**Who needs it and why**
- Laboratories that purify DNA and RNA in 96-well plates. Staff now carry plates between pipetting, filtering, spinning and sealing.

**What it is**
- An automated nucleic acid extraction workstation on its own wheeled bench. It pipettes, filters by vacuum, spins and seals plates, and moves them between these steps unattended.
- Open version, without a hood. It stands in a room with controlled access.

**Targets**
- 40 machines a year.
- At most 1,700 long, 850 deep and 1,750 mm high. At most 350 kg.
- At least 14 plate places that the pipetting reaches.
- 250 µl into all 96 wells, with no more than 5 s between the first well and the last.
- Plate transfer carries 2 kg, its tool included.
- Spinning: at least 4,500 g at the plate's floor, two plates of up to 230 g each, samples below 45 °C.
- Sealing at up to 200 °C, with foil for 4,000 plates between reloads.

**Must fit**
- Plates to ANSI/SLAS: 127.76 x 85.48 mm, wells at 9 mm pitch, 14 to 44 mm high.
- Sealing foil 78 mm wide on a 40 mm core.
- Supply: 230 V single phase, 16 A, at most 3 kW.

**Safety**
- Centrifuge to IEC 61010-2-020. A burst rotor stays inside.
- At a stop or a power failure nothing sinks and no plate is dropped. The rotor cannot be reached until it stands still.
- Salt buffers will be spilt on the worktop and in the centrifuge.

**Maker**
- A small builder of laboratory machines. No moulds or casting patterns at this volume, and one fitter builds each machine.

## Design

**What the brief asks of the machine**

Three loads shape the design. Pressing 96 tips on at once takes about 370 N, an estimate still to be tested. A spinning plate holder pulls with tens of kilonewtons. The bench must hold plate positions to about a millimetre while masses move over it.

**Two movers, not one**

One gantry could do both pipetting and transport. It would have to travel from the centrifuge at x 235 to the last deck column at x 1,205, which is 970 mm, and the pipetting head would wait during every transfer. I split the work. The gantry needs 426 mm to cover four deck columns and gets 566. A SCARA arm with links of 220 and 200 mm serves sealer, centrifuge and deck. Its farthest place in the left deck column is √(245² + 289²) = 379 mm away, inside its 420. Arm and head hand over in that column, where a vacuum manifold also sits under one filter plate.

**The centrifuge goes through the worktop**

Its motor ends 326 mm below the worktop. Stood on top, the whole unit would lift its 170 mm lid to almost 500, far beyond the arm. Sunk in, the bucket's floor is 3 mm above the worktop. The arm's lift of 180 mm spans that and a carried plate's pass over the lid, with 7 mm to spare.

**96 channels at once**

Eight channels would need twelve passes, each over a second, so the 5 s limit fails. The head therefore has 96 pistons, 4 mm across with a 32 mm stroke: 12.57 mm² x 32 = 402 µl. The 300 µl tips set the limit. At 20 mm/s, 250 µl takes 1 s.

Four 6 x 1 screws move the piston plate. The motor gives 0.16 N m x 20/26 x 2π/0.001 m x 0.85, about 650 N. Seal drag and tip ejection need about 550 N, so the margin is thin: the drag of a full set of seals must be measured before this motor is settled.

**Holding the head still**

A cantilevered bridge would save the front rail. With a load over the front row, 437 mm from the rear rails, it would bend about 14 times as much as a beam carried at both ends. The front rail stays.

The head hangs 215 mm beside the bridge's web, so pressing tips on twists the beam with 370 N x 0.215 m = 80 N m. An open angle is weak in torsion. A 38 x 24 mm heel along its foot raises the torsion constant from about 61,000 to 222,000 mm⁴. The cones should still swing 0.4 to 0.5 mm. The tips wait in a rack with a hole for each, and the cones' noses taper to 3 mm to find them.

**Forces axis by axis**

- Gantry X and Y: 0.64 N m x 2π/0.010 m x 0.9 = 360 N. About 20 kg at 2 m/s² needs 40 N.
- Gantry Z: 0.32 N m on a 5 mm lead also gives 360 N. With the head's 50 N of weight that is 410 N against an estimated 370 N, too close to call until the tips' force is known from a trial.
- Lift: the same torque on a 10 mm lead gives 180 N. Arm and payload, about 10 kg, weigh 98 N.
- Shoulder and elbow carry no weight in their direction of motion. Their 50:1 strain wave gears are rated 5.4 N m. With about 0.56 kg m² stretched out, the shoulder reaches 150°/s in 0.3 s. The gears' crossed roller bearings carry the links.
- Grip: 0.35 N m on an 8.5 mm pitch radius gives 20 N at each jaw.

Finger and pad are 4 mm thick and pass between plates 6.5 mm apart. There the jaws may open only about 2.5 mm of their 12.

**45 kN on each bucket**

At 5,500 rpm and a floor radius of 148 mm, the plate sees 576² x 0.148 / 9.81 = 5,000 g. A bucket with a 260 g plate is about 1.06 kg at a mean radius of 128 mm, and so pulls with 45 kN. Each yoke arm takes half. At the pin's eye, 30 mm thick with 24 mm of metal left, that is 31 MPa of tension and about 141 MPa of bending, nominal. 7075 yields at about 460 MPa, and fatigue decides: buckets and yoke are inspected yearly and retired after 20,000 runs. No fatigue sum or test backs that number yet: a yoke with its buckets, wetted with salt buffer, must first outlast it, with a margin, on a test stand.

Two 6206 bearings carry the spindle. An imbalance of 5 g at 128 mm gives 212 N, or about 540 N at the upper bearing, which is light for it. A collar, a lip seal and a slinger keep spills out. The rotor pumps air in by slots in the top and out below the worktop.

An 8 mm steel ring, a 10 mm floor and a rim form one welded pot. Rubber mounts carry it, and four M12 bolts hold it if they tear. A spring-locked bolt keeps the hatch shut until a standstill monitor releases it.

**Foil that must not wait under a hot platen**

With the drawer out, the foil slides on to a table that rides on the drawer. The platen then takes it up by suction. The table is copper, sheds heat down its post and is blown by two fans, so that it stays below 80 °C by estimate. The platen travels 63 mm, enough for every plate height in the brief. The 246 mm roll holds 610 m of foil 0.076 mm thick. At about 133 mm a plate that is about 4,600 plates.

**Making forty a year**

Most brackets, plates and links are milled from 6061, because many carry bearings, dowels or guides. Simple flat pieces and sheet covers are laser-cut. Curved housings are sintered in PA12, which needs no mould. The frame is 40 mm slotted profile, sawn and bolted. Column, X channel and bridge are sawn from extrusions of their own section, whose dies are dedicated tools. The 3,840 pistons a year are headed from wire.

A piece that goes over a pair of dowels has one round hole and one slot, because a second round hole might not meet its pin. Guides, stages, strain wave gears, motors, compressor and switchgear are bought.

**Cables through moving joints**

The Z and piston motors have built-in drives, so only two power cores and a bus cable reach the head. These leads, at most 3.2 mm thick, bend at 24 mm or more, 7.5 diameters. The X chain bends at 45 mm for the Y motor's 6 mm cables. The arm's leads run through its hollow gears and a slip ring.

**Building and servicing**

The frame comes first, then worktop, deck, portal and bridge. Head, arm column, centrifuge and sealer are built as units and set down from above. The arm's links go on from the front, and the electrics and front panel come last. One screw frees each bucket pin. The foil roll lifts straight out, and a window in the pedestal reaches the lift's belt.

**Check against the brief**

The end lock and the gaiter named below are not yet in the model that follows. Both hold up its release, and so do the rotor's fatigue test and the test of burst containment.

- Size: met, 1,507 x 759 x 1,572 mm. The foil roll overhangs the left end by 7 mm.
- Mass: met by estimate. The pieces add up to about 308 kg.
- Plate places: met, 15. There are 16, and the tip rack takes one.
- 250 µl within 5 s: met by calculation, 1 s.
- 2 kg with the tool: met by calculation for lift and joint torque. The arm's sag and the pads' hold on the plate are to be tested.
- 4,500 g with 230 g plates: to be tested. The yoke's eyes are worked out for 5,000 g with 260 g. The buckets' floor, cheeks and pins are not, and must be before they are spun; nor is it known whether the 1 kW motor holds that speed against the air's drag.
- Samples below 45 °C: to be tested. A probe ends the run at 40 °C.
- Sealing at 200 °C: to be tested. The foil laps a 74 mm opening by only 2 mm a side.
- Foil for 4,000 plates: met, about 4,600, with 0.076 mm foil. Above 0.087 mm it would be missed, so the buyer must be asked for the thickness.
- Plate formats and foil: met. In the sealer a 44 mm plate passes 18 mm below the mouth's upper edge, and the platen comes down to 3 mm above the nest's floor, so it reaches a 14 mm one. The cones stand at 9 mm pitch. The roll's hubs are 39.7 mm across, and the foil's slot is 79 mm wide.
- Supply: 230 V met; 16 A and 3 kW to be tested. The ratings add up to about 3.5 kW before losses, so not everything may run at full load together. A load contactor, switched by the standstill monitor, gives the compressor and the sealer's heaters power only while the rotor stands still. That leaves 3.5 - 0.55 - 0.5 = 2.45 kW with the spindle running, and 3.5 - 1 = 2.5 kW at rest. Whether the losses stay within the other 0.55 and 0.5 kW must be measured, the first as the rotor runs up. The platen then has to reheat before it seals.
- Burst containment, and the rest of IEC 61010-2-020: to be tested.
- Stops: met in design for Z, lift and gripper, which have power-off brakes, and for the rotor: the hatch stays locked while it brakes in 25 s or coasts. Not shown for the piston plate, which has no brake: whether its seals hold it up has to be worked out from their drag. Missed for the sealer's platen, which has no brake. Air from the tank lifts it, and it can sink once that has leaked away. Its cylinder needs an end lock, which latches the ram at the top and opens only under pressing air. Such a lock mostly lengthens the cylinder, and only 2.5 mm are free above the press head, so the sealer's height has to be worked out with it.
- Spills: seal, slinger and drain are provided in the centrifuge; to be tested, as is how the wetted metal withstands salt. Missed at the worktop: the 7 mm gap round its pot is open, so a spill can run down it. A soft rubber gaiter must close it from inside, as the arm's pedestal reaches the hole's edge. Its shape and its place in the order of assembly have to be worked out: it must let the pot be lowered in, and stay tight while that moves by 4 mm, as far as the catches let it. Whether the pot still moves freely on its mounts has to be tested.
- No moulds or patterns: met, but three sections need extrusion dies.
- 40 a year: not shown. The fitter's hours for each machine have to be worked out.
- One fitter: possible only with a hoist. The centrifuge unit weighs over 30 kg as it is lowered in.

Weak spots remain. A top rail alone, with 800 N spread over 1,420 mm, would sag 4.0 mm. The worktop and bolted ends stiffen it, but the shift as the bridge moves must be measured. If it passes a millimetre, the top rails need a deeper profile. At the bucket the lift has only 6 mm left for teaching. At the far left and rear the head's hood would touch the arm's column by 1 mm, so soft limits close that corner.

design.py (build123d, millimetres) builds the pieces and their assembly, and ends with product, the parts list, where each made piece names the folder of its shop programs. Its other words: bodies: what moves as one, the first standing still; joins: how the copies of a body hold; joints: a tree, each at 0 in the pose drawn; stops: copies that meet at the end of a range; couples: gears, screws, belts and cables; followers: pushed along until they touch; springs: their two ends; cables: drawn only; order: each copy with the way it comes from, and how far; show: about six seconds of the product at work; pushed: stays until it is moved on; yearly: how many are made in a year; spec: the ratings, loads, sizes and flows of such a product; aside: pushed off its place meanwhile; drives: what moves each axis; tools: tool points with their payload. Part 1 of 7:

FILE: design.py
"""Nucleic acid extraction workstation: bench, pipetting gantry, SCARA, plate sealer and centrifuge."""

import math
from functools import cache

from build123d import *


UP, DOWN, LEFT, RIGHT, FRONT, BACK = (0, 0, 1), (0, 0, -1), (-1, 0, 0), (1, 0, 0), (0, -1, 0), (0, 1, 0)
CUT = Mode.SUBTRACT
WORLD = Location()
PITCH = {2: 0.4, 2.5: 0.45, 3: 0.5, 4: 0.7, 5: 0.8, 6: 1, 8: 1.25, 10: 1.5, 12: 1.75}
CLEARANCE = {2.5: 2.9, 3: 3.4, 4: 4.5, 5: 5.5, 6: 6.6, 8: 9, 12: 13.5}
HEADS = {  # across, high, key
    "ISO4762": {2.5: (4.5, 2.5, 2), 3: (5.5, 3, 2.5), 4: (7, 4, 3), 5: (8.5, 5, 4), 6: (10, 6, 5), 8: (13, 8, 6), 12: (18, 12, 10)},
    "ISO7380": {3: (5.7, 1.65, 2), 4: (7.6, 2.2, 2.5), 6: (10.5, 3.3, 4), 8: (14, 4.4, 5)},
    "ISO10642": {3: (6.72, 1.86, 2), 4: (8.96, 2.48, 2.5), 5: (11.2, 3.1, 3), 6: (13.44, 3.72, 4), 8: (17.92, 4.96, 5)},
}
DRILL_POINT = 0.3  # length of a 118 degree point, in diameters
LEAD_IN, RING_GRIP = 0.5, 0.008
BOND_GAP = 0.03  # round a bearing's ring that is set in retaining compound
BELT_SET = 0.6  # room round a motor's pilot, to set the tension of its belt
PIN_FIT, PIN_L = 4, 12  # dowels, ISO 2338
PIN_DEPTH = PIN_L / 2 + 1
PIN_FLOAT = 1  # room at each end of the slot, H7 wide, in which the second dowel of a pair stands
ALL_SCREWS, ALL_DOWELS = [], []


def aim(point, way, x_dir=None):
    """A place whose z points along way."""
    return Plane(origin=point, z_dir=way, x_dir=x_dir or (BACK if abs(tuple(way)[0]) > 0.9 else RIGHT)).location


def spot(frame, *point):
    return [round(v, 3) for v in (frame * Pos(*point)).position]


def heading(frame, way):
    return [round(v, 5) for v in (frame * Pos(*way)).position - frame.position]


def grid(xs, ys, zs):
    return [(x, y, z) for x in xs for y in ys for z in zs]


def both(half, middle=0):
    return (middle - half, middle + half)


def ring(pcd, count, z, start=45, centre=(0, 0)):
    turns = [math.radians(start + 360 * k / count) for k in range(count)]
    return [(centre[0] + pcd / 2 * math.cos(a), centre[1] + pcd / 2 * math.sin(a), z) for a in turns]


def thread_list(d, depth, points, way, male=False, pitch=None):
    return [{"male": male, "d": d, "pitch": pitch or PITCH[d], "from": list(p), "to": list(Vector(p) + Vector(way) * depth)} for p in points]


class Dowels:
    """Pins that lie half in each of two pieces: their middles, and the way from the piece that holds them tight to the other."""

    def __init__(self, holder, way, points, frame, body="bench"):
        self.holder, self.way, self.points, self.frame, self.body = holder, way, points, frame, body
        self.before = sum(len(d.points) for d in ALL_DOWELS)
        ALL_DOWELS.append(self)

    def placed(self):
        return [self.frame * aim(p, self.way) * Pos(0, 0, -PIN_L / 2) * make_dowel(PIN_FIT, PIN_L) for p in self.points]

    def names(self):
        return [f"Dowel-{self.before + k + 1}" for k in range(len(self.points))]


class Screws:
    """A pattern of like screws: where their heads bear, and the way their shanks point, in each of its frames."""

    def __init__(self, name, standard, way, points, frames, body="bench"):
        self.name, self.standard, self.points, self.body = name, standard, points, body
        self.ways = way if isinstance(way, list) else [way] * len(points)
        self.frames = frames if isinstance(frames, list) else [frames]
        self.kind, size = standard.split(" M")
        self.d, self.length = map(float, size.split("x"))
        self.before = sum(len(s.names()) for s in ALL_SCREWS if s.name == name)
        ALL_SCREWS.append(self)

    def seats(self):
        return [aim(point, -Vector(way)) for point, way in zip(self.points, self.ways)]

    def places(self):
        return [frame * seat for frame in self.frames for seat in self.seats()]

    def placed(self):
        return [place * make_screw(self.kind, self.d, self.length) for place in self.places()]

    def names(self):
        return [f"{self.name}-{self.before + k + 1}" for k in range(len(self.frames) * len(self.points))]


# ================================================================ sizes
# ---- standard parts
PLATE_L, PLATE_W, TRAY_H = 127.76, 85.48, 44  # ANSI/SLAS 1 microplate
TRAY_OPENING = (116, 74)  # foil and platen lie on the rim all round
NEST_L, NEST_W, NEST_DEPTH = 128.5, 86.2, 3  # pocket for an ANSI/SLAS 1 microplate at its largest
CORNER_RELIEF, DEEP_RELIEF, RELIEF_IN = 7, 11.6, 1.5  # clears plate corners of any radius
FLARE_H, FLARE_ANGLE = 4, 30  # the slope that leads a plate into its pocket
FLARE = FLARE_H * math.tan(math.radians(FLARE_ANGLE))
GUIDE_T, GUIDE_XS, GUIDE_YS = 2.9, (40, 56), (20, 36)
WELL_PITCH = 9  # ANSI/SLAS 4
WELLS = [((i - 5.5) * WELL_PITCH, (j - 3.5) * WELL_PITCH) for i in range(12) for j in range(8)]
BEARINGS = {"684": (4, 9, 4), "625": (5, 16, 5), "688": (8, 16, 5), "608": (8, 22, 7), "6000": (10, 26, 8), "6804": (20, 32, 7), "6206": (30, 62, 16)}
RAIL_W, RAIL_H, RAIL_SEAT, GUIDE_H, GUIDE_W = 15, 10, 5.5, 16, 32  # MGN15
SHORT_BLOCK, LONG_BLOCK = (42, 20), (59, 25)  # MGN15C and MGN15H: length, holes along
BLOCK_HOLES = 25
SERVO_40 = dict(frame=40, pilot=30, pcd=46, bolt=4, flange=5, shaft=8, out=25)
SERVO_60 = dict(frame=60, pilot=50, pcd=70, bolt=5, flange=7, shaft=14, out=30)
SERVO_80 = dict(frame=80, pilot=70, pcd=90, bolt=6, flange=8, shaft=19, out=40)
POD_T, POD_HALF = 13, 11
NEMA_17, NEMA_PILOT, NEMA_HOLES = 42, 22, 31
NEMA_THREADS = thread_list(3, 5, grid(both(NEMA_HOLES / 2), both(NEMA_HOLES / 2), [0]), DOWN)
GEAR_MOTOR = dict(d=25, length=56, shaft=4, out=14, pcd=17, bolts=2, pilot=7)
FLAT = 0.5  # depth of the flat that a set screw bears on
BELT_T = 1.2
TENSIONER_D, TENSIONER_H, TENSIONER_FOOT, TENSIONER_THROW = 13, 10, 2, 1.5  # a roller on an eccentric sleeve, which its screw clamps; drawn at half its throw
BUFFER_D, BUFFER_L, BUFFER_STUD = 10, 20, 6
STANDOFF_L, STANDOFF_STUD, LUG_T, LUG_REACH = 14, 8, 1.6, 16
BOARD_L, BOARD_W, BOARD_T, BOARD_R, BOARD_HOLE_D, BOARD_HOLES = 54, 74, 1.6, 2, 3.2, grid(both(22), both(32), [0])
PEG_D, BUS_IN_PEG, BUS_OUT_PEG, MOTOR_PEG, PUMP_PEG = 3, (-22.3, 0), (22.3, 19), (22.3, 0), (22.3, -12.5)  # Micro-Fit 3.0 plugs
MOTOR_PEGS = [(MOTOR_PEG[0], y) for y in both(2.35, MOTOR_PEG[1])]
CHAIN_T, CHAIN_EAR, CHAIN_LINK = 15, 12, 20
NUT_12 = dict(screw=12, d=24, length=34, flange=40, flats=30, thick=10, pcd=32, bolt=4)  # DIN 69051
NUT_16 = dict(screw=16, d=28, length=43, flange=48, flats=40, thick=10, pcd=38, bolt=5)  # DIN 69051
NUT_8 = dict(screw=8, d=10, length=15, flange=24, flats=14, thick=4, pcd=17, bolt=3)
NUT_6 = dict(screw=6, d=12, length=15, flange=24, flats=16, thick=3.5, pcd=18, bolt=3)
LOCK_NUT_L, CAP_T = 7, 4


def block_holes(kind, x=0, y=0, z=GUIDE_H):
    return grid(both(kind[1] / 2, x), both(BLOCK_HOLES / 2, y), [z])


def nut_holes(nut, z=0):
    """The holes that take screws: of a DIN 69051 flange's six, the four at 45 degrees."""
    return ring(nut["pcd"], 2, z, 0) if nut["screw"] < 10 else ring(nut["pcd"], 4, z)


class Pulley:
    """A flanged GT pulley, held by a set screw on its shaft's flat, which faces x."""

    def __init__(self, teeth, pitch, bore, width):
        self.teeth, self.pitch, self.bore, self.width = teeth, pitch, bore, width
        self.r = teeth * pitch / math.tau - 0.127 * pitch
        self.set_screw = aim((bore / 2 - FLAT + 3, 0, width / 2), RIGHT)
        self.threads = thread_list(3, self.r - 0.375 * pitch - bore / 2, [(self.r - 0.375 * pitch, 0, width / 2)], LEFT)


AXIS_PULLEY, SERVO_PULLEY = Pulley(28, 3, 8, 12), Pulley(28, 3, 14, 12)

# ---- bench
BENCH_L, BENCH_D, TOP, TOP_T = 1500, 700, 880, 12
PROFILE, SLOT, LIP, CORE = 40, 8.2, 4, 6.8  # 40 x 40 profile, slot 8
CASTER_H, CORNER_T, CORNER_W, CASTER_IN, CASTER_STEM = 65, 15, 100, 42, 12
FRAME_Z = (CASTER_H + CORNER_T, TOP - TOP_T)
HALF = PROFILE / 2
LEVELS = (FRAME_Z[0] + HALF, FRAME_Z[1] - HALF)
POST_XS, POST_YS = (HALF, BENCH_L - HALF), (HALF, BENCH_D - HALF)
CROSS_XS = (540, 1030)
POST_L, LONG_L, CROSS_L = FRAME_Z[1] - FRAME_Z[0], BENCH_L - 2 * PROFILE, BENCH_D - 2 * PROFILE
CORNERS = [Pos(x, y) * Rot(0, 0, 90 * k) for k, (x, y) in enumerate([(0, 0), (BENCH_L, 0), (BENCH_L, BENCH_D), (0, BENCH_D)])]
POSTS = [corner * Pos(HALF, HALF, FRAME_Z[0]) for corner in CORNERS]
LONG_RAILS = [aim((PROFILE, y, z), RIGHT, way) for z in LEVELS for y, way in zip(POST_YS, (BACK, FRONT))]
CROSS_AT = [(x, z) for z in LEVELS for x in (*POST_XS, CROSS_XS[0])] + [(CROSS_XS[1], LEVELS[1])]
CROSS_RAILS = [aim((x, PROFILE, z), BACK) for x, z in CROSS_AT]
HEAD_AT, KEY_HOLE, KEY_DEPTH, CORE_THREAD = PROFILE - LIP, 14.2, 33, 22
DECK = Pos(0, 0, TOP)
SHELF_T, SHELF_TOP, SHELF_LIP = 3, FRAME_Z[0] + PROFILE - 1, 34
SHELF_XS = ((PROFILE, CROSS_XS[0] - HALF), (CROSS_XS[0] + HALF, BENCH_L - PROFILE))
SHELF_YS = (PROFILE, BENCH_D - PROFILE)
SHELF_HOLE, SHELF_SLOT = (1320, 583), (1305, 480)
PANEL_T, PANEL_DEPTH, PANEL_R, PANEL_Z = 1.5, 26, 18, (FRAME_Z[0], TOP - 3)
PANEL_BEND = PANEL_R + PANEL_T
PANEL_BRACKETS = [Pos(x, 0, z) * Rot(0, turn, 0) for x, turn in ((PROFILE, 0), (BENCH_L - PROFILE, 180)) for z in (220, 730)]
BRACKET_T, BRACKET_W = 2, 40
BRACKET_PATH = [(30, PANEL_T - PANEL_DEPTH), (0, PANEL_T - PANEL_DEPTH), (0, 32)][::-1]
TOP_SCREW_XS = [151 + 294 * k for k in range(5)]
TOP_SCREW_YS = (100, 350, 600)
CABINET_X, CABINET_Z, CABINET_T = (580, 1220), (85, 863), 2
SPIN_AT, BED_T, BED_HALF, BED_BAR_T = (252, 458), 10, 135, 20  # the centrifuge stands on a plate that hangs under two top rails
BED_TOP, BED_SCREW_YS = FRAME_Z[1] - PROFILE - BED_BAR_T, [58 * k for k in range(-2, 3)]
BED_BARS = [Pos(x, SPIN_AT[1], BED_TOP) for x in (POST_XS[0], CROSS_XS[0])]
LONG_SCREWS = Screws("Button screw M8x20", "ISO7380 M8x20", [RIGHT] * 4 + [LEFT] * 4, grid([HEAD_AT, BENCH_L - HEAD_AT], POST_YS, LEVELS), WORLD)
CROSS_SCREWS = Screws("Button screw M8x20", "ISO7380 M8x20", [BACK, FRONT] * len(CROSS_AT), [(x, y, z) for x, z in CROSS_AT for y in (HEAD_AT, BENCH_D - HEAD_AT)], WORLD)
TOP_SCREWS = Screws("Countersunk screw M6x20", "ISO10642 M6x20", DOWN, grid(TOP_SCREW_XS, POST_YS, [0]) + grid(POST_XS, TOP_SCREW_YS, [0]) + grid(CROSS_XS[:1], TOP_SCREW_YS[1:2], [0]), DECK)
CORNER_SCREWS = Screws("Corner screw", "ISO10642 M6x25", UP, [(88, HALF, CASTER_H), (HALF, 88, CASTER_H)], CORNERS)
SHELF_SCREWS = Screws("Button screw M6x12", "ISO7380 M6x12", [FRONT, BACK] * 5, grid([120, 440, 700, 1010, 1320], [PROFILE + SHELF_T, BENCH_D - PROFILE - SHELF_T], LEVELS[:1]), WORLD)
PANEL_SCREWS = Screws("Button screw M6x12", "ISO7380 M6x12", LEFT, [(BRACKET_T, HALF, 0)], PANEL_BRACKETS)
CABINET_SCREWS = Screws("Button screw M6x12", "ISO7380 M6x12", BACK, grid([CABINET_X[0] + 40, CABINET_X[1] - 40], [-CABINET_T], LEVELS), WORLD)
BED_SCREWS = Screws("Centrifuge bed screw", "ISO4762 M6x40", UP, grid((POST_XS[0], CROSS_XS[0]), [SPIN_AT[1] + y for y in BED_SCREW_YS], [BED_TOP - BED_T]), WORLD)
BARS = [(f"{name}-{k + 1}", place, length) for name, places, length in (("Post", POSTS, POST_L), ("Long rail", LONG_RAILS, LONG_L), ("Cross rail", CROSS_RAILS, CROSS_L)) for k, place in enumerate(places)]


def in_slot(seat_place, grip):
    """The bar whose slot lies under a screw, and the place of the nut in it."""
    face = (seat_place * Pos(0, 0, -grip)).position
    for name, place, length in BARS:
        x, y, z = spot(place.inverse(), *face)
        if max(abs(x), abs(y)) < HALF + 0.1 and 0 < z < length:
            return name, aim(face, heading(seat_place, UP), heading(place, UP))


SLOT_NUTS = [in_slot(place, grip) for screws, grip in ((TOP_SCREWS, TOP_T), (CORNER_SCREWS, CORNER_T), (SHELF_SCREWS, SHELF_T), (PANEL_SCREWS, BRACKET_T), (CABINET_SCREWS, CABINET_T), (BED_SCREWS, BED_T + BED_BAR_T)) for place in screws.places()]

# ---- deck
COLUMN_XS = [779 + 142 * k for k in range(4)]
ROW_YS = (158, 250, 354, 446)
NEST_WIDE, NEST_T, RIB_T, DECK_BASE_T = 140, 8, 10, 8
HIGH_NEST, LOW_NEST = 82, 62
DECK_MID, DECK_HALF, SINGLE_HALF = (ROW_YS[0] + ROW_YS[-1]) / 2, 197, 49
RIB_X, RIB_SCREW_IN = (NEST_WIDE - RIB_T) / 2, 20
ROWS = [y - DECK_MID for y in ROW_YS]
NESTS = [DECK * Pos(x, DECK_MID, top) for x, top in zip(COLUMN_XS, (HIGH_NEST, HIGH_NEST, LOW_NEST, LOW_NEST))]
TRANSFER_AT = (620, 278)
TRANSFER = DECK * Pos(*TRANSFER_AT, HIGH_NEST)
DECK_BASE = DECK * Pos(sum(COLUMN_XS) / 4, DECK_MID, 0)
RIB_XS = [x - sum(COLUMN_XS) / 4 + side for x in COLUMN_XS for side in both(RIB_X)]
NEST_WINDOW, NEST_WINDOW_R = (58, 39), 8.5
MANIFOLD_AT, MANIFOLD_ROOM, MANIFOLD_FLOOR = (0, 2), (53, 34.5), 20  # under a filter plate, where both arm and head reach
GASKET_T, GASKET_PROUD = 3, 0.6  # the vacuum draws the plate down on the nest, which squeezes the gasket by a fifth
BARB_THREAD = 10
MANIFOLD_Z = (DECK_BASE_T + NEST_DEPTH - HIGH_NEST, GASKET_PROUD - GASKET_T)
NEST_SCREWS = Screws("Countersunk screw M3x16", "ISO10642 M3x16", DOWN, grid(both(RIB_X), both(DECK_HALF - 4.5), [0]), NESTS)
RIB_SCREWS = Screws("Countersunk screw M4x16", "ISO10642 M4x16", UP, grid(RIB_XS, both(DECK_HALF - RIB_SCREW_IN), [0]), DECK_BASE)
DECK_SCREWS = Screws("Countersunk screw M5x16", "ISO10642 M5x16", DOWN, grid(both(213), both(180), [DECK_BASE_T]), DECK_BASE)
TRANSFER_SCREWS = Screws("Countersunk screw M4x16", "ISO10642 M4x16", DOWN, grid(both(55), both(30), [-NEST_DEPTH]), TRANSFER)
TRANSFER_FEET = Screws("Transfer leg screw", "ISO10642 M4x25", UP, grid(both(55), both(30), [-HIGH_NEST - TOP_T]), TRANSFER)


def nest(column, row):
    return NESTS[column] * Pos(0, ROWS[row], -NEST_DEPTH)


MANIFOLD = nest(*MANIFOLD_AT)
TRAY_PLACES = [nest(0, 0), nest(0, 1), *(nest(1, row) for row in range(4)), TRANSFER * Pos(0, 0, -NEST_DEPTH)]

# ---- portal and X module; the frame lies on the portal plate, at its left end, under the ball screw
PORTAL_H, PORTAL_T, PORTAL_FOOT, PORTAL_YS, UPRIGHT_PITCH = 357, 12, 10, (-50, 90), 190
PORTAL = DECK * Pos(666, 595, PORTAL_H)
UPRIGHT_XS = [UPRIGHT_PITCH * k for k in range(5)]
PORTAL_L = UPRIGHT_XS[-1] + PORTAL_T
DOWEL_D, PORTAL_DOWELS = 10, grid((60, PORTAL_L - 60), [20], [-PORTAL_H])
X_HALF, X_FLOOR, X_WALL, X_ENDS, X_BLOCK_H, X_COVER = 50, 8, 41, (16, PORTAL_L - 20), 54, (44, 3)
X_AXIS_Z, X_RAIL_Y, X_SLIDER, X_LEAD = 31, 29, (596, 726), 10
X_RANGE = (X_ENDS[0] + BUFFER_L - X_SLIDER[0], X_ENDS[1] - BUFFER_L - X_SLIDER[1])
X_RAIL_FROM, X_RAIL_L, X_RAIL_HOLES = X_ENDS[0] + 3, 730, tuple(range(45, 730, 80))
X_BLOCK_XS, X_BOSS = (X_SLIDER[0] + 50, X_SLIDER[1] - 24), (X_SLIDER[0] + 17, 21)
X_BLOCKS = [PORTAL * Pos(x, y, X_FLOOR) for y in both(X_RAIL_Y) for x in X_BLOCK_XS]
X_DECK, X_EAR_Y, X_EAR_TOP = X_FLOOR + GUIDE_H, 49.5, 70
X_BUFFERS = [aim((x, y, 34), way) for x, way in zip(X_ENDS, (RIGHT, LEFT)) for y in both(31)]
X_SCREW = PORTAL * aim((0, 0, X_AXIS_Z), RIGHT)
X_NUT = aim((X_SLIDER[0], 0, X_AXIS_Z), LEFT)
X_BEARINGS, X_BELT_X, X_MOTOR_Z, SERVO_60_L = (X_ENDS[0] - 9, PORTAL_L - 16, PORTAL_L - 8), PORTAL_L + 7, -47, 100
X_MOTOR = PORTAL * aim((UPRIGHT_XS[-1], 0, X_MOTOR_Z), RIGHT)
X_PULLEYS = [X_SCREW * Pos(0, 0, X_BELT_X), X_MOTOR * Pos(0, 0, X_BELT_X - UPRIGHT_XS[-1])]
X_HOUSING = (42, 35, (-74, 66))  # deep, half wide, from and to
WIDE_CHAIN_W, WIDE_CHAIN_R, X_CHAIN_R = 36, 30, 45  # each chain bends its thickest cable at 7.5 diameters or more
X_CHAIN = dict(r=X_CHAIN_R, width=WIDE_CHAIN_W, fixed=296, moving=20)
X_CHAIN_AT = (640, 114, -30)
X_CHAIN_LANES = (-11.4, -6.8, -0.5, 4.4, 7.7, 11.1)  # earth, the Y motor's two cables, the head's three leads
X_TRAY_Z, X_HANGER_Z = (X_CHAIN_AT[2] + s * (X_CHAIN_R + CHAIN_T / 2) for s in (-1, 1))
X_CHAIN_PLACE = PORTAL * aim(X_CHAIN_AT, FRONT)
CHAIN_EARS = WIDE_CHAIN_W / 2 - 2.5
UPRIGHT_HOLES = [x + PORTAL_T / 2 for x in UPRIGHT_XS]
UPRIGHT_FEET = Screws("Socket screw M5x20", "ISO4762 M5x20", UP, grid(UPRIGHT_HOLES, (-35, 75), [5.5 - PORTAL_H]), PORTAL)
UPRIGHT_HEADS = Screws("Socket screw M5x20", "ISO4762 M5x20", DOWN, grid(UPRIGHT_HOLES, (-12, 75), [-5.5]), PORTAL)
PORTAL_SCREWS = Screws("Countersunk screw M6x20", "ISO10642 M6x20", DOWN, grid((100, 290, 480, 670), (-30, 50), [PORTAL_FOOT - PORTAL_H]), PORTAL)
CHANNEL_SCREWS = Screws("Countersunk screw M5x16", "ISO10642 M5x16", DOWN, grid(range(64, 760, 160), [0], [X_FLOOR]), PORTAL)
X_RAIL_SCREWS = Screws("Socket screw M3x12", "ISO4762 M3x12", DOWN, grid([X_RAIL_FROM + x for x in X_RAIL_HOLES], both(X_RAIL_Y), [X_FLOOR + RAIL_SEAT]), PORTAL)
X_END_SCREWS = Screws("X end screw", "ISO4762 M4x40", DOWN, grid((X_ENDS[0] / 2, PORTAL_L - 10), both(40), [31]), PORTAL)
X_COVER_SCREWS = Screws("Countersunk screw M3x10", "ISO10642 M3x10", DOWN, grid((X_ENDS[0] / 2, PORTAL_L - 10), both(25), [X_BLOCK_H + X_COVER[1]]), PORTAL)
X_CAP_SCREWS = Screws("Socket screw M3x10", "ISO4762 M3x10", LEFT, [(PORTAL_L + CAP_T, y, X_AXIS_Z + z) for y, z, _ in ring(36, 4, 0)], PORTAL)
X_MOTOR_SCREWS = Screws("Socket screw M5x16", "ISO4762 M5x16", UP, ring(SERVO_60["pcd"], 4, -SERVO_60["flange"]), X_MOTOR)
X_HOUSING_SCREWS = Screws("Socket screw M4x16", "ISO4762 M4x16", LEFT, grid([PORTAL_L + 8], both(26.5), [-6]), PORTAL)
X_TRAY_SCREWS = Screws("Button screw M4x10", "ISO7380 M4x10", FRONT, grid(UPRIGHT_HOLES[2:4], [PORTAL_YS[1] + 2], [X_TRAY_Z + 22]), PORTAL)
X_CHAIN_SCREWS = Screws("Button screw M3x10", "ISO7380 M3x10", UP, grid([X_CHAIN_AT[0] - X_CHAIN["fixed"] - CHAIN_EAR / 2], both(CHAIN_EARS, X_CHAIN_AT[1]), [X_TRAY_Z - 2]), PORTAL)
X_BLOCK_SCREWS = Screws("Socket screw M3x12", "ISO4762 M3x12", DOWN, [p for y in both(X_RAIL_Y) for x in X_BLOCK_XS for p in block_holes(SHORT_BLOCK, x, y, X_DECK + 8)], PORTAL, "bridge")
X_NUT_SCREWS = Screws("Socket screw M5x20", "ISO4762 M5x20", RIGHT, [spot(X_NUT, *p) for p in nut_holes(NUT_16, NUT_16["thick"])], PORTAL, "bridge")
FOOT_DOWELS = Dowels("Portal foot-1", UP, grid((UPRIGHT_HOLES[0], UPRIGHT_HOLES[-1]), [30], [PORTAL_FOOT - PORTAL_H]), PORTAL)
PLATE_DOWELS = Dowels("Portal plate-1", DOWN, grid((UPRIGHT_HOLES[0], UPRIGHT_HOLES[-1]), [60], [-PORTAL_T]), PORTAL)
X_DOWELS = Dowels("Portal plate-1", UP, grid((104, 664), [0], [0]) + grid((X_ENDS[0] / 2, PORTAL_L - 10), both(18), [0]), PORTAL)  # channel and end blocks
X_CHANNEL_SLOT, X_TAIL_SLOT, X_DRIVE_SLOT = X_DOWELS.points[1::2]
X_RAIL_EDGE, X_LIP_HOLES = (3, 2), [(x, X_WALL - 4) for x in range(70, 750, 100)]  # the front rail of the pair is set against an edge, the others after the slider

# ---- front rail; the frame lies on the worktop, under the rail
FRONT_Y, FRONT_POST_XS, FRONT_POST_D = 26, (738, 1448), 30
FRONT_RAIL = DECK * Pos(0, FRONT_Y, 0)
CLAMP_H, CLAMP_FLANGE, CLAMP_BODY, SLIT_W, SLIT_END = 62, (38, 21, 14), 24, 4, 30
BEAM_XS, BEAM_HALF, BEAM_Z = (700, 1486), 21, (391, PORTAL_H + X_EAR_TOP - GUIDE_H)
FRONT_RAIL_FROM, FRONT_RAIL_L, FRONT_RAIL_HOLES = 705, 770, tuple(range(25, 770, 80))
CLAMPS = [FRONT_RAIL * Pos(x, 0, z) * Rot(turn, 0, 0) for z, turn in ((0, 0), (BEAM_Z[0], 180)) for x in FRONT_POST_XS]
CLAMP_SCREWS = Screws("Socket screw M6x16", "ISO4762 M6x16", DOWN, grid(both(31), both(11), [7]), CLAMPS[:2])
BEAM_SCREWS = Screws("Socket screw M6x16", "ISO4762 M6x16", DOWN, CLAMP_SCREWS.points, CLAMPS[2:])
PINCH_SCREWS = Screws("Socket screw M4x20", "ISO4762 M4x20", BACK, grid([-19], [-9], (39, 53)), CLAMPS)
FRONT_RAIL_SCREWS = Screws("Socket screw M3x12", "ISO4762 M3x12", DOWN, grid([FRONT_RAIL_FROM + x for x in FRONT_RAIL_HOLES], [0], [BEAM_Z[1] + RAIL_SEAT]), FRONT_RAIL)

# ---- bridge; the frame lies under the beam, on the web's left face
FOOT_T, BRIDGE_X = 10, 1420
BRIDGE = DECK * Pos(BRIDGE_X, 0, PORTAL_H + X_EAR_TOP + FOOT_T)
BRIDGE_IN_PORTAL = PORTAL.inverse() * BRIDGE
PORTAL_Y = -spot(BRIDGE_IN_PORTAL, 0, 0, 0)[1]
WEB_T, WEB_H, FLANGE_W, BRIDGE_YS, GUSSET_T, TRAY_TOP = 12, 87, 36, (35, 630), 10, 90
HEEL_W, HEEL_H, BRIDGE_SCREW_YS = 38, 24, (43, 55, 560, 615)  # under the Y stage: it takes the twist of pressing the tips on, and widens the feet
FRONT_BLOCK_XS = (-62, -2)
FRONT_BLOCKS = [FRONT_RAIL * Pos(BRIDGE_X + x, 0, BEAM_Z[1]) for x in FRONT_BLOCK_XS]
STAGE_HALF, STAGE_AXIS, STAGE_BODY, STAGE_TOP, STAGE_EAR, STAGE_OUT = 30, 19, 35, 42, 28, 25  # ball screw stage, size 60
Y_RANGE, Y_LEAD, Y_STAGE_Z, Y_STAGE_FROM, Z_RANGE, Z_LEAD = (-50, 300), 10, 58, 25, (-12, 148), 5
HEAD_Y = ROW_YS[0]
Y_STAGE = dict(length=555, slider=90, holes=38, at=HEAD_Y - Y_STAGE_FROM, range=Y_RANGE, feet=tuple(range(30, 555, 100)))
Z_STAGE = dict(length=283, slider=60, holes=20, at=54, range=Z_RANGE, feet=(177, 257))
CARRIAGE_T, CARRIAGE_HALF, CARRIAGE_Z, MOTOR_PLATE_T = 14, 45, (-20, 96), 12
Z_BASE_X = -STAGE_TOP - CARRIAGE_T
Y_STAGE_PLACE = aim((0, Y_STAGE_FROM, Y_STAGE_Z), BACK, DOWN)
Z_STAGE_PLACE = aim((Z_BASE_X, HEAD_Y, CARRIAGE_Z[1] - Z_STAGE["length"]), UP, BACK)
Y_END = Y_STAGE_FROM + Y_STAGE["length"]
Y_MOTOR_AT, Y_SERVO_L, Z_MOTOR_X, BRAKE_SERVO_L = (-30, 121.5), 75, -127.5, 85
Y_MOTOR = aim((Y_MOTOR_AT[0], Y_END, Y_MOTOR_AT[1]), BACK, DOWN)
Z_MOTOR = aim((Z_MOTOR_X, HEAD_Y, CARRIAGE_Z[1]), UP, BACK)
Y_SCREW, Z_SCREW = (BRIDGE * place * Pos(0, STAGE_AXIS, 0) for place in (Y_STAGE_PLACE, Z_STAGE_PLACE))
BELT_AT = MOTOR_PLATE_T + 1
Y_PULLEYS = [Y_SCREW * Pos(0, 0, Y_STAGE["length"] + BELT_AT), BRIDGE * Y_MOTOR * Pos(0, 0, BELT_AT)]
Z_PULLEYS = [Z_SCREW * Pos(0, 0, Z_STAGE["length"] + BELT_AT), BRIDGE * Z_MOTOR * Pos(0, 0, BELT_AT)]
Y_HOUSING, Z_HOUSING = ((-62, -0.5), (26, 153), 24), ((-148, Z_BASE_X), both(31, HEAD_Y), 45)
Z_SOCKET_T, Z_SOCKET_Z, Z_TONGUE_T = 10, (-54, -40), 1.5
Y_CHAIN, Y_CHAIN_AT = dict(r=WIDE_CHAIN_R, width=WIDE_CHAIN_W, fixed=460, moving=60), (20, 150, TRAY_TOP + WIDE_CHAIN_R + CHAIN_T / 2)
Y_CHAIN_PLACE = BRIDGE * aim(Y_CHAIN_AT, LEFT, FRONT)
Y_SHELF_Z = Y_CHAIN_AT[2] + WIDE_CHAIN_R - CHAIN_T / 2
Z_CHAIN, Z_CHAIN_AT = dict(r=24, width=20, fixed=238, moving=70), (-117.5, HEAD_Y - 44, CARRIAGE_Z[1] - 238)
Z_CHAIN_PLACE = BRIDGE * aim(Z_CHAIN_AT, FRONT, DOWN) * Rot(180, 0, 0)
Z_TAB_X = Z_CHAIN_AT[0] + Z_CHAIN["r"] + CHAIN_T / 2
Z_SLIDER_X, Z_SLIDER_Z = Z_BASE_X - STAGE_TOP, CARRIAGE_Z[1] - Z_STAGE["length"] + Z_STAGE["at"]


def stage_feet(stage, y=0):
    return grid(both(15), [y], stage["feet"])


def stage_ears(stage, y=STAGE_TOP, at=None):
    return grid(both(STAGE_EAR), [y], both(stage["holes"], stage["at"] if at is None else at))


def stage_face(stage, z=0):
    return grid(both(23), (8, 28), [stage["length"] + z])


ADAPTER_SCREWS = Screws("Socket screw M4x16", "ISO4762 M4x16", DOWN, grid((-145, -93, -41), both(X_EAR_Y, PORTAL_Y), [-5]), BRIDGE, "bridge")
FRONT_BLOCK_SCREWS = Screws("Socket screw M3x10", "ISO4762 M3x10", DOWN, [p for x in FRONT_BLOCK_XS for p in block_holes(LONG_BLOCK, x, FRONT_Y, -4)], BRIDGE, "bridge")
BRIDGE_SCREWS = Screws("Socket screw M5x16", "ISO4762 M5x16", DOWN, grid([24], BRIDGE_SCREW_YS, [7]), BRIDGE, "bridge")
HEEL_SCREWS = Screws("Heel screw", "ISO4762 M5x25", DOWN, grid([10 - HEEL_W], BRIDGE_SCREW_YS, [16]), BRIDGE, "bridge")
GUSSET_SCREWS = Screws("Gusset screw", "ISO7380 M4x20", [BACK] * 2 + [FRONT] * 2, grid([WEB_T / 2], (BRIDGE_YS[0] - GUSSET_T, BRIDGE_YS[1] + GUSSET_T), (25, 75)), BRIDGE, "bridge")
Y_STAGE_SCREWS = Screws("Socket screw M4x12", "ISO4762 M4x12", LEFT, [spot(Y_STAGE_PLACE, *p) for p in stage_feet(Y_STAGE, -6)], BRIDGE, "bridge")
Y_PLATE_SCREWS = Screws("Socket screw M4x16", "ISO4762 M4x16", FRONT, [spot(Y_STAGE_PLACE, *p) for p in stage_face(Y_STAGE, 7)], BRIDGE, "bridge")
Y_MOTOR_SCREWS = Screws("Socket screw M5x16", "ISO4762 M5x16", BACK, [spot(Y_MOTOR, *p) for p in ring(SERVO_60["pcd"], 4, -SERVO_60["flange"])], BRIDGE, "bridge")
Y_HOUSING_SCREWS = Screws("Socket screw M3x12", "ISO4762 M3x12", FRONT, [(-54, Y_END + MOTOR_PLATE_T + 5, 50), (-54, Y_END + MOTOR_PLATE_T + 5, 80)], BRIDGE, "bridge")
Y_TRAY_SCREWS = Screws("Countersunk screw M3x10", "ISO10642 M3x10", DOWN, grid([WEB_T / 2 + 0.5], (210, 410, 590), [TRAY_TOP]), BRIDGE, "bridge")
Y_CHAIN_SCREWS = Screws("Button screw M3x10", "ISO7380 M3x10", UP, [(Y_CHAIN_AT[0] + CHAIN_EARS, Y_CHAIN_AT[1] + Y_CHAIN["fixed"] + CHAIN_EAR / 2, WEB_H)], BRIDGE, "bridge")
HANGER_SCREWS = Screws("Button screw M4x10", "ISO7380 M4x10", DOWN, grid((-155, -125), [PORTAL_Y + 30], [2]), BRIDGE, "bridge")
BRIDGE_EARTH_AT = aim((-52, Y_END, 65), FRONT, LEFT)
BRIDGE_EARTH = Screws("Earth screw", "ISO7380 M4x8", DOWN, [(0, 0, LUG_T)], BRIDGE * BRIDGE_EARTH_AT, "bridge")
X_CHAIN_ENDS = Screws("Button screw M3x10", "ISO7380 M3x10", DOWN, grid([X_CHAIN_AT[0] - X_CHAIN["moving"] - CHAIN_EAR / 2], both(CHAIN_EARS, X_CHAIN_AT[1]), [X_HANGER_Z + 2]), PORTAL, "bridge")
ADAPTER_DOWELS = Dowels("X slider-1", UP, grid((-132, -54), [PORTAL_Y - X_EAR_Y], [-FOOT_T]), BRIDGE, "bridge")
BEAM_DOWELS = Dowels("Bridge beam-1", DOWN, grid([WEB_T / 2], (546, 622), [0]), BRIDGE, "bridge")
WEB_HOLES = grid([WEB_T], (105, *(Y_STAGE_FROM + y for y in Y_STAGE["feet"][1:])), [20])  # spare, tapped M4
FRONT_DOWELS = Dowels("Bridge beam-1", DOWN, grid((-14, WEB_T / 2), [53], [0]), BRIDGE, "bridge")  # the front rail is then set after the bridge, at its clamps
CARRIAGE_SCREWS = Screws("Socket screw M4x16", "ISO4762 M4x16", RIGHT, [spot(Y_STAGE_PLACE, *p) for p in stage_ears(Y_STAGE, STAGE_TOP + 8)], BRIDGE, "carriage")
Z_STAGE_SCREWS = Screws("Socket screw M4x16", "ISO4762 M4x16", LEFT, [spot(Z_STAGE_PLACE, *p) for p in stage_feet(Z_STAGE, -9)], BRIDGE, "carriage")
Z_PLATE_SCREWS = Screws("Socket screw M4x16", "ISO4762 M4x16", DOWN, [spot(Z_STAGE_PLACE, *p) for p in stage_face(Z_STAGE, 7)], BRIDGE, "carriage")
Z_MOTOR_SCREWS = Screws("Socket screw M4x12", "ISO4762 M4x12", UP, [spot(Z_MOTOR, *p) for p in ring(SERVO_40["pcd"], 4, -SERVO_40["flange"])], BRIDGE, "carriage")
Z_HOUSING_SCREWS = Screws("Socket screw M3x12", "ISO4762 M3x12", DOWN, grid([-104], both(24, HEAD_Y), [CARRIAGE_Z[1] + MOTOR_PLATE_T + 5]), BRIDGE, "carriage")
Z_TONGUE_SCREW = Screws("Button screw M3x6", "ISO7380 M3x6", BACK, [(Z_MOTOR_X + 5, Z_HOUSING[1][0] - Z_TONGUE_T, CARRIAGE_Z[1] + 7)], BRIDGE, "carriage")
ARM_BRACKET_SCREWS = Screws("Socket screw M4x16", "ISO4762 M4x16", DOWN, grid([Z_BASE_X + CARRIAGE_T / 2], (146, 184), [CARRIAGE_Z[1] + 8]), BRIDGE, "carriage")
Y_CHAIN_ENDS = Screws("Socket screw M3x12", "ISO4762 M3x12", UP, grid(both(CHAIN_EARS, Y_CHAIN_AT[0]), [Y_CHAIN_AT[1] + Y_CHAIN["moving"] + CHAIN_EAR / 2], [Y_SHELF_Z - 5]), BRIDGE, "carriage")
Z_CHAIN_SCREWS = Screws("Socket screw M3x16", "ISO4762 M3x16", LEFT, grid([Z_TAB_X + 8], both(7.5, Z_CHAIN_AT[1]), [CARRIAGE_Z[1] + CHAIN_EAR / 2]), BRIDGE, "carriage")
HEAD_BRACKET_SCREWS = Screws("Socket screw M4x16", "ISO4762 M4x16", RIGHT, [spot(Z_STAGE_PLACE, *p) for p in stage_ears(Z_STAGE, STAGE_TOP + 8)], BRIDGE, "head")

# ---- pipetting head; the frame lies on top of the cylinder block, in its middle
HEAD = DECK * Pos(COLUMN_XS[3], HEAD_Y, 187)
BRIDGE_IN_HEAD = HEAD.inverse() * BRIDGE
BLOCK_HALF, BLOCK_H, BARREL_D = (60, 45), 54, 4.2
HOOD_XS, HOOD_HALF, HOOD_WALL, HOOD_LOW, HOOD_SLOPE_X, HOOD_HIGH = (-88, 58), 54, 2, 148, -62, 242
BACK_XS = (HOOD_XS[1], HOOD_XS[1] + 8)
PISTON_D, PISTON_STROKE, EJECT_STROKE, PISTON_LEAD = 4, 32, 6, 1  # 400 microlitres a channel
SEAL_D, SEAL_H, SEAL_SQUEEZE, CONE_D, CONE_IN, CONE_OUT = 7, 2.5, 0.2, 5, 8, 14
HEAD_PLATE_T, EJECTOR_T = 8, 4
CONE_BORE, CONE_NOSE, TIP_SOCKET, TIP_RING, TIP_RING_Z, TIP_GROOVE_W = 2, 4.5, 4.7, (3, 1), -7.5, 1.3  # the tip squeezes an O-ring 3 x 1 by 15%
CONE_SIDE = [(CONE_NOSE - 1.5, -CONE_OUT), (CONE_NOSE, 3 - CONE_OUT), (CONE_NOSE, -EJECTOR_T - 1), (CONE_D - 0.04, -EJECTOR_T), (CONE_D - 0.04, CONE_IN - 0.4), (CONE_D - 0.4, CONE_IN)]
CAPTURE_Z = (HEAD_PLATE_T + EJECT_STROKE, HEAD_PLATE_T + EJECT_STROKE + 4)

PISTON_PLATE_Z, PISTON_PLATE_HALF, PISTON_HEAD = (CAPTURE_Z[1], CAPTURE_Z[1] + 12), (56, 50), (6, 2)
PISTON_TIP = -38
BEARING_PLATE_Z = PISTON_PLATE_Z[1] + PISTON_STROKE + BUFFER_L
HEAD_TOP = BEARING_PLATE_Z + HEAD_PLATE_T
LEAD_SCREWS = [(x, y) for x in both(35) for y in both(42)]
EJECTOR_RODS, ROD_D, ROD_HEAD, SPRING_SEAT = [(x, y) for x in both(13) for y in both(40)], 4, (6, 10), -14
SPRING_D, SPRING_WIRE, SPRING_L = 5.8, 0.6, CAPTURE_Z[0] - ROD_HEAD[1] - SPRING_SEAT
HEAD_PILLARS, STOOL_YS, STOOL_H, STOOL_T, PISTON_SERVO_L = [(-76, y) for y in both(40)], both(32), 22, 5, 56
LEAD_PULLEY, PISTON_PULLEY = Pulley(20, 2, 5, 8), Pulley(26, 2, 8, 17)
PISTON_BELTS = (HEAD_TOP + 2, HEAD_TOP + 11)
PISTON_MOTOR = HEAD * aim((0, 0, HEAD_TOP + STOOL_H + STOOL_T), DOWN)
LEAD_PULLEYS = [HEAD * Pos(x, y, PISTON_BELTS[x > 0]) for x, y in LEAD_SCREWS]
PISTON_PULLEY_AT = HEAD * Pos(0, 0, PISTON_BELTS[0])
PISTON_TENSIONER = (26, 19.5)  # it also wraps nine teeth of the motor's pulley
PISTON_TENSIONERS = [Rot(0, 0, turn) * Pos(*PISTON_TENSIONER, z - TENSIONER_FOOT) for z, turn in zip(PISTON_BELTS, (180, 0))]
TIP_TOP, TIP_L, RACK_H = -BLOCK_H - EJECTOR_T - 0.5, 58, 66.5
HEAD_SPACER = dict(half=20, z=(43, 95))
BACK_SCREWS = Screws("Countersunk screw M5x20", "ISO10642 M5x20", RIGHT, grid([BACK_XS[0]], both(11), (51, 73)), HEAD, "head")
HEAD_DOWELS = Dowels("Head bracket-1", LEFT, grid([BACK_XS[1]], both(13), [62]), HEAD, "head")
CORE_SCREWS = Screws("Countersunk screw M4x16", "ISO10642 M4x16", LEFT, grid([BACK_XS[1]], both(42), (HEAD_PLATE_T / 2 + 0.5, BEARING_PLATE_Z + HEAD_PLATE_T / 2)), HEAD, "head")
BLOCK_SCREWS = Screws("Countersunk screw M3x16", "ISO10642 M3x16", DOWN, grid((-23, 0, 23), both(40.5), [HEAD_PLATE_T]), HEAD, "head")
HEAD_PILLAR_SCREWS = Screws("Countersunk screw M4x16", "ISO10642 M4x16", [UP, DOWN] * 2, [(x, y, z) for x, y in HEAD_PILLARS for z in (0, HEAD_TOP)], HEAD, "head")
STOOL_SCREWS = Screws("Stool screw", "ISO4762 M4x35", DOWN, grid([0], STOOL_YS, [HEAD_TOP + STOOL_H + STOOL_T]), HEAD, "head")
PISTON_MOTOR_SCREWS = Screws("Socket screw M4x10", "ISO4762 M4x10", DOWN, ring(SERVO_40["pcd"], 4, HEAD_TOP + STOOL_H + STOOL_T + SERVO_40["flange"]), HEAD, "head")
LOW_TENSIONER_SCREW, HIGH_TENSIONER_SCREW = (Screws(f"Socket screw M3x{length}", f"ISO4762 M3x{length}", DOWN, [spot(place, TENSIONER_THROW, 0, TENSIONER_H)], HEAD, "head") for length, place in zip((16, 25), PISTON_TENSIONERS))
HOOD_SCREWS = Screws("Button screw M3x8", "ISO7380 M3x8", RIGHT, grid([HOOD_XS[0]], both(22), (HEAD_PLATE_T / 2, BEARING_PLATE_Z + HEAD_PLATE_T / 2)), HEAD, "head")
Z_CHAIN_ENDS = Screws("Socket screw M3x12", "ISO4762 M3x12", RIGHT, [spot(BRIDGE_IN_HEAD, Z_CHAIN_AT[0] - Z_CHAIN["r"] - CHAIN_T / 2 - 4.5, y, Z_CHAIN_AT[2] + Z_CHAIN["moving"] + CHAIN_EAR / 2) for y in both(7.5, Z_CHAIN_AT[1])][1:], HEAD, "head")
CAPTURE_SCREWS = Screws("Countersunk screw M3x12", "ISO10642 M3x12", UP, grid((-50, 0, 50), both(42), [CAPTURE_Z[0]]), HEAD, "pistons")
LEAD_NUT_SCREWS = Screws("Socket screw M3x10", "ISO4762 M3x10", DOWN, [(x + u, y + v, z) for x, y in LEAD_SCREWS for u, v, z in nut_holes(NUT_6, PISTON_PLATE_Z[1] + NUT_6["thick"])], HEAD, "pistons")
EJECTOR_SCREWS = Screws("Socket screw M2.5x8", "ISO4762 M2.5x8", UP, [(x, y, -BLOCK_H - 1.5) for x, y in EJECTOR_RODS], HEAD, "ejector")

# ---- arm column; the frame lies on the base plate, on the shoulder's axis
ARM_AT, PEDESTAL_H, BASE_T, BASE_HALF, BASE_YS, SPIGOT_H = (534, 447), 86, 14, 90, (60, 250), 12
ARM = DECK * Pos(*ARM_AT, PEDESTAL_H + BASE_T)
PEDESTAL_Y, PEDESTAL_WALL = BASE_YS[1] - BASE_HALF, 5
PEDESTAL = ARM * Pos(0, PEDESTAL_Y, -PEDESTAL_H - BASE_T)
BELT_WINDOW, BELT_WINDOW_R, BELT_COVER_T = (both(55), (22, 76)), 8.5, 1.5  # the way to the lift's belt
COLUMN_FRONT, COLUMN_REAR, COLUMN_H, COLUMN_WALL, CAP_H, TOP_PLATE_T = 64, 194, 579, 3, 13, 12
COLUMN_SIDE = [(55, COLUMN_FRONT, 4), (66, 125, 250), (64, COLUMN_REAR, 32)]
SLOT_XS = (25, 42)
SPINE_HALF, SPINE_YS = 50, (118, 138)
LIFT_RANGE, LIFT_LEAD, LIFT_Y, LIFT_MOTOR_Y, LIFT_MOTOR_Z = (-166, 14), 10, 101, 164, -8
LIFT_RAIL_X, LIFT_BLOCK_ZS, LIFT_CARRIAGE_Z, LIFT_PLATE_YS = 33, (419, 462), (384, 484), (86, SPINE_YS[0] - GUIDE_H)
LIFT_RAIL_FROM, LIFT_RAIL_L, LIFT_RAIL_HOLES = 218, 290, (25, 105, 185, 265)
LIFT_RAILS = [Plane((x, SPINE_YS[0], 0), x_dir=UP, z_dir=FRONT).location for x in both(LIFT_RAIL_X)]
LIFT_BLOCKS = [ARM * rail * Pos(z, 0, 0) for rail in LIFT_RAILS for z in LIFT_BLOCK_ZS]
LIFT_STOP_X, LIFT_STOP_HALF, LIFT_STOP_H, LIFT_STOP_NOSE, LIFT_STOP_FOOT = 36, 12, 34, 12, 10  # two angles at each end hold their buffers end on to the carriage
LIFT_STOP_ZS = (LIFT_CARRIAGE_Z[0] + LIFT_RANGE[0] - BUFFER_L, LIFT_CARRIAGE_Z[1] + LIFT_RANGE[1] + BUFFER_L)
LIFT_STOPS = [Pos(x, SPINE_YS[0], z) * Rot(0, turn, 0) for z, turn in zip(LIFT_STOP_ZS, (0, 180)) for x in both(LIFT_STOP_X)]
LIFT_BUFFER_AT = Pos(0, sum(LIFT_PLATE_YS) / 2 - SPINE_YS[0], 0)
LIFT_BEARINGS = (-BASE_T, 7 - BASE_T, COLUMN_H - TOP_PLATE_T + 1)
LIFT_SCREW = ARM * aim((0, LIFT_Y, 0), DOWN)
LIFT_NUT = aim((0, LIFT_Y, LIFT_CARRIAGE_Z[0]), DOWN)
LIFT_MOTOR = ARM * aim((0, LIFT_MOTOR_Y, LIFT_MOTOR_Z), DOWN)
LIFT_BELT = BASE_T + LOCK_NUT_L
LIFT_PULLEYS = [LIFT_SCREW * Pos(0, 0, LIFT_BELT), LIFT_MOTOR * Pos(0, 0, LIFT_BELT + LIFT_MOTOR_Z)]
LIFT_BOARD = aim((0, SPINE_YS[1], 150), BACK)
ARM_WAY, ARM_WAY_D, SPINE_SLOT = (36, 168), 18, ((9, 24), (304, 528))
LIFT_CHAIN, LIFT_CHAIN_AT, CHAIN_PLATE_T = dict(r=24, width=20, fixed=50, moving=100), (-18.5, 162, 350), 3  # behind the spine
LIFT_CHAIN_PLACE = ARM * aim(LIFT_CHAIN_AT, FRONT, DOWN)
LIFT_RUN_XS = both(LIFT_CHAIN["r"], LIFT_CHAIN_AT[0])
LIFT_END_ZS = [LIFT_CHAIN_AT[2] + LIFT_CHAIN[run] + CHAIN_EAR / 2 for run in ("fixed", "moving")]
DUCT_XS, DUCT_YS, DUCT_AT, DUCT_D, DUCT_TAB = (10, 22.5), (114, 142), (16, LIFT_CARRIAGE_Z[1] + 9.5), 7.5, LIFT_RUN_XS[1] + CHAIN_T / 2
PORT_YS, PORT_ZS, PORT_R = (114, 168), (20, 105), 6
HORN_XS, HORN_FRONT, HORN_Z = (27, 40), 22, 446

# ---- links; each frame lies under its link, on its first axis, with x along it
UPPER_L, FORE_L, LINK_R, WRIST_R, LINK_GAP = 220, 200, 50, 47, 2
SHOULDER_Z, UPPER_H, FORE_H, EDGE_R, COVER_T, COVER_R = (433, 495), 70, 46, 2, 3, 1
SHOULDER_POSE, ELBOW_POSE, SHOULDER_SWING, ELBOW_SWING, WRIST_SWING = 43, -144, 90, 164, 1080
UPPER = ARM * Pos(0, 0, SHOULDER_Z[0] - LINK_GAP - UPPER_H) * Rot(0, 0, SHOULDER_POSE - 90)
FORE = UPPER * Pos(UPPER_L, 0, -LINK_GAP - FORE_H) * Rot(0, 0, ELBOW_POSE)
JOINTS_IN_UPPER = [aim((0, 0, UPPER_H), DOWN, RIGHT), aim((UPPER_L, 0, 0), UP, LEFT)]  # z into the link, x toward its middle
JOINTS = [UPPER * place for place in JOINTS_IN_UPPER]
FLOOR_T, GEAR_RATIO, GEAR_PILOT, GEAR_SPIGOT, GEAR_PCD, OUTPUT_PCD = 6, 50, 54, 24, 64, 44  # strain wave gear SHF-14-2UH: eight M3 on each circle
JOINT_MOTOR_X, JOINT_PLATE_Z, JOINT_BELT_Z, JOINT_BOARD_X, LINK_MID = 64, 34, 39, 74, 104
JOINT_MOTOR = dict(d=43, length=26, shaft=5, out=14, pcd=22, bolts=3, pilot=12)
GEAR_PULLEY, JOINT_PULLEY = Pulley(32, 3, 20, 8), Pulley(20, 3, 5, 8)
JOINT_BUSHES = [place * aim((0, 0, -LINK_GAP - floor), DOWN) for place, floor in zip(JOINTS, (HORN_Z - SHOULDER_Z[0], FLOOR_T))]
JOINT_BOARD_Z = JOINT_PLATE_Z + 3 + STANDOFF_L
JOINT_STANDOFFS = [(JOINT_BOARD_X + x, y, JOINT_PLATE_Z + 3) for x, y, _ in BOARD_HOLES]
DECK_T, BOSS_TOP, IDLER_X, WRIST_MOTOR_X, WRIST_PLATE_Z, WRIST_BOARD_X = 4, 17, 149.6, 107.5, 26, 38
WRIST_MOTOR = dict(d=32, length=20, shaft=4, out=13, pcd=20, bolts=3, pilot=8)
WRIST_BELTS = (22, 30.5)
WRIST_TENSIONER = (173, -10.7)
WRIST_TENSIONER_AT = Pos(*WRIST_TENSIONER, WRIST_BELTS[0] - TENSIONER_FOOT)
WRIST_PULLEY, IDLER_PINION, IDLER_PULLEY, WRIST_PINION = Pulley(60, 2, 18, 8), Pulley(20, 2, 5, 8), Pulley(60, 2, 5, 8), Pulley(20, 2, 4, 8)
WRIST, IDLER, WRIST_DRIVE = FORE * Pos(FORE_L, 0, 0), FORE * Pos(IDLER_X, 0, 0), FORE * Pos(WRIST_MOTOR_X, 0, WRIST_PLATE_Z)
WRIST_SHAFT = WRIST * Rot(0, 0, 180 - SHOULDER_POSE - ELBOW_POSE)
WRIST_FLANGE_Z, WRIST_THREAD, SLIP_D, SLIP_POST = -5, (BOSS_TOP, BOSS_TOP + 3), 12.5, (FORE_L + 26, 33)
WRIST_PLUG_D = 10
TENSIONERS = [*(HEAD * place for place in PISTON_TENSIONERS), FORE * WRIST_TENSIONER_AT]

# ---- gripper; the frame lies under the wrist's flange, square to the bench
HAND = WRIST * Pos(0, 0, WRIST_FLANGE_Z) * Rot(0, 0, 90 - SHOULDER_POSE - ELBOW_POSE)
GRIP_HALF, GRIP_CASE_H, GRIP_BASE_H, GRIP_BASE_Y, GRIP_PLATE_T = (22.5, 31), 95, 37, 35, 3
GRIP_BOTTOM = -GRIP_CASE_H - GRIP_BASE_H
GRIP_MODULE, GRIP_TEETH, JAW_STROKE, JAW_SPARE, RACK_W, RACK_T, RACK_TAIL = 1, 17, 12, 3, 10, 14, -22
GRIP_PITCH_R, RACK_PITCH, BACKLASH, PINION_FACE, PINION_HUB = GRIP_MODULE * GRIP_TEETH / 2, math.pi * GRIP_MODULE, 0.1, 6, (13, 11)
RACK_XS, RACK_ZS = (GRIP_PITCH_R - GRIP_MODULE, GRIP_PITCH_R - GRIP_MODULE + RACK_W), (GRIP_BOTTOM, GRIP_BOTTOM + RACK_T)
GRIP_MOTOR = HAND * aim((0, 0, RACK_ZS[1] + 3), DOWN)
FINGER_Y, FINGER_T, FINGER_END, PAD_T, PAD_H, HELD_Z = 43.5, 3, -241, 1, 22, -245  # finger and pad pass between two plates on the deck, which stand 6.5 apart
JAWS, JAW_PIN = [HAND, HAND * Rot(0, 0, 180)], (14, 14)

ARM_BOLTS = Screws("Arm bolt", "ISO4762 M8x110", DOWN, grid(both(75), both(75, PEDESTAL_Y), [0]), ARM)
BELT_COVER_SCREWS = Screws("Button screw M4x6", "ISO7380 M4x6", FRONT, grid(both(66), [BASE_HALF + BELT_COVER_T], [sum(BELT_WINDOW[1]) / 2]), PEDESTAL)
SPINE_FEET = Screws("Spine foot screw", "ISO4762 M6x30", UP, grid((-38, -16, 16, 38), [sum(SPINE_YS) / 2], [7 - BASE_T]), ARM)
SPINE_HEADS = Screws("Socket screw M6x16", "ISO4762 M6x16", DOWN, grid(both(34), [sum(SPINE_YS) / 2], [COLUMN_H - 7]), ARM)
COLUMN_SCREWS = Screws("Button screw M4x10", "ISO7380 M4x10", FRONT, grid(both(26), [COLUMN_REAR], (SPIGOT_H / 2 + 0.5, COLUMN_H - TOP_PLATE_T / 2)), ARM)
STRIP_SCREWS = Screws("Countersunk screw M3x10", "ISO10642 M3x10", BACK, grid([0], [COLUMN_FRONT], (SPIGOT_H / 2, COLUMN_H - TOP_PLATE_T / 2)), ARM)
CAP_SCREWS = Screws("Socket screw M3x10", "ISO4762 M3x10", DOWN, grid(both(12), [178], [COLUMN_H + 4]), ARM)
LIFT_RAIL_SCREWS = Screws("Socket screw M3x12", "ISO4762 M3x12", BACK, [spot(rail, LIFT_RAIL_FROM + x, 0, RAIL_SEAT) for rail in LIFT_RAILS for x in LIFT_RAIL_HOLES], ARM)
LIFT_STOP_SCREWS = Screws("Socket screw M5x20", "ISO4762 M5x20", BACK, grid(both(6), [-LIFT_STOP_FOOT], [-(LIFT_STOP_NOSE + LIFT_STOP_H) / 2]), [ARM * place for place in LIFT_STOPS])
LIFT_CAP_SCREWS = Screws("Socket screw M3x10", "ISO4762 M3x10", UP, ring(36, 4, -BASE_T - CAP_T, centre=(0, LIFT_Y)), ARM)
LIFT_MOTOR_SCREWS = Screws("Socket screw M4x10", "ISO4762 M4x10", DOWN, ring(SERVO_40["pcd"], 4, LIFT_MOTOR_Z + SERVO_40["flange"], centre=(0, LIFT_MOTOR_Y)), ARM)
LIFT_BOARD_SCREWS = Screws("Button screw M3x6", "ISO7380 M3x6", FRONT, [spot(LIFT_BOARD, x, y, STANDOFF_L + BOARD_T) for x, y, _ in BOARD_HOLES], ARM)
CHAIN_PLATE_SCREWS = Screws("Button screw M3x10", "ISO7380 M3x10", RIGHT, grid([-SPINE_HALF - CHAIN_PLATE_T], [sum(SPINE_YS) / 2], both(7, LIFT_END_ZS[0])), ARM)
LIFT_CHAIN_SCREWS = Screws("Button screw M3x10", "ISO7380 M3x10", RIGHT, grid([-SPINE_HALF - CHAIN_PLATE_T], both(7.5, LIFT_CHAIN_AT[1]), LIFT_END_ZS[:1]), ARM)
DUCT_SCREWS = Screws("Countersunk screw M3x12", "ISO10642 M3x12", DOWN, grid([12], both(9.5, LIFT_Y), [LIFT_CARRIAGE_Z[1] + 6]), ARM, "lift")
LIFT_CHAIN_ENDS = Screws("Socket screw M3x12", "ISO4762 M3x12", LEFT, grid([DUCT_TAB + 5], both(7.5, LIFT_CHAIN_AT[1]), LIFT_END_ZS[1:]), ARM, "lift")
LIFT_BLOCK_SCREWS = Screws("Lift block screw", "ISO4762 M3x20", BACK, [spot(rail, *p) for rail in LIFT_RAILS for z in LIFT_BLOCK_ZS for p in block_holes(SHORT_BLOCK, z, 0, SPINE_YS[0] - LIFT_PLATE_YS[0])], ARM, "lift")
LIFT_NUT_SCREWS = Screws("Socket screw M4x16", "ISO4762 M4x16", UP, [spot(LIFT_NUT, *p) for p in nut_holes(NUT_12, NUT_12["thick"])], ARM, "lift")
HORN_SCREWS = Screws("Horn screw", "ISO4762 M5x40", DOWN, grid(both(sum(HORN_XS) / 2), (32, 52), [LIFT_CARRIAGE_Z[1] - 6]), ARM, "lift")
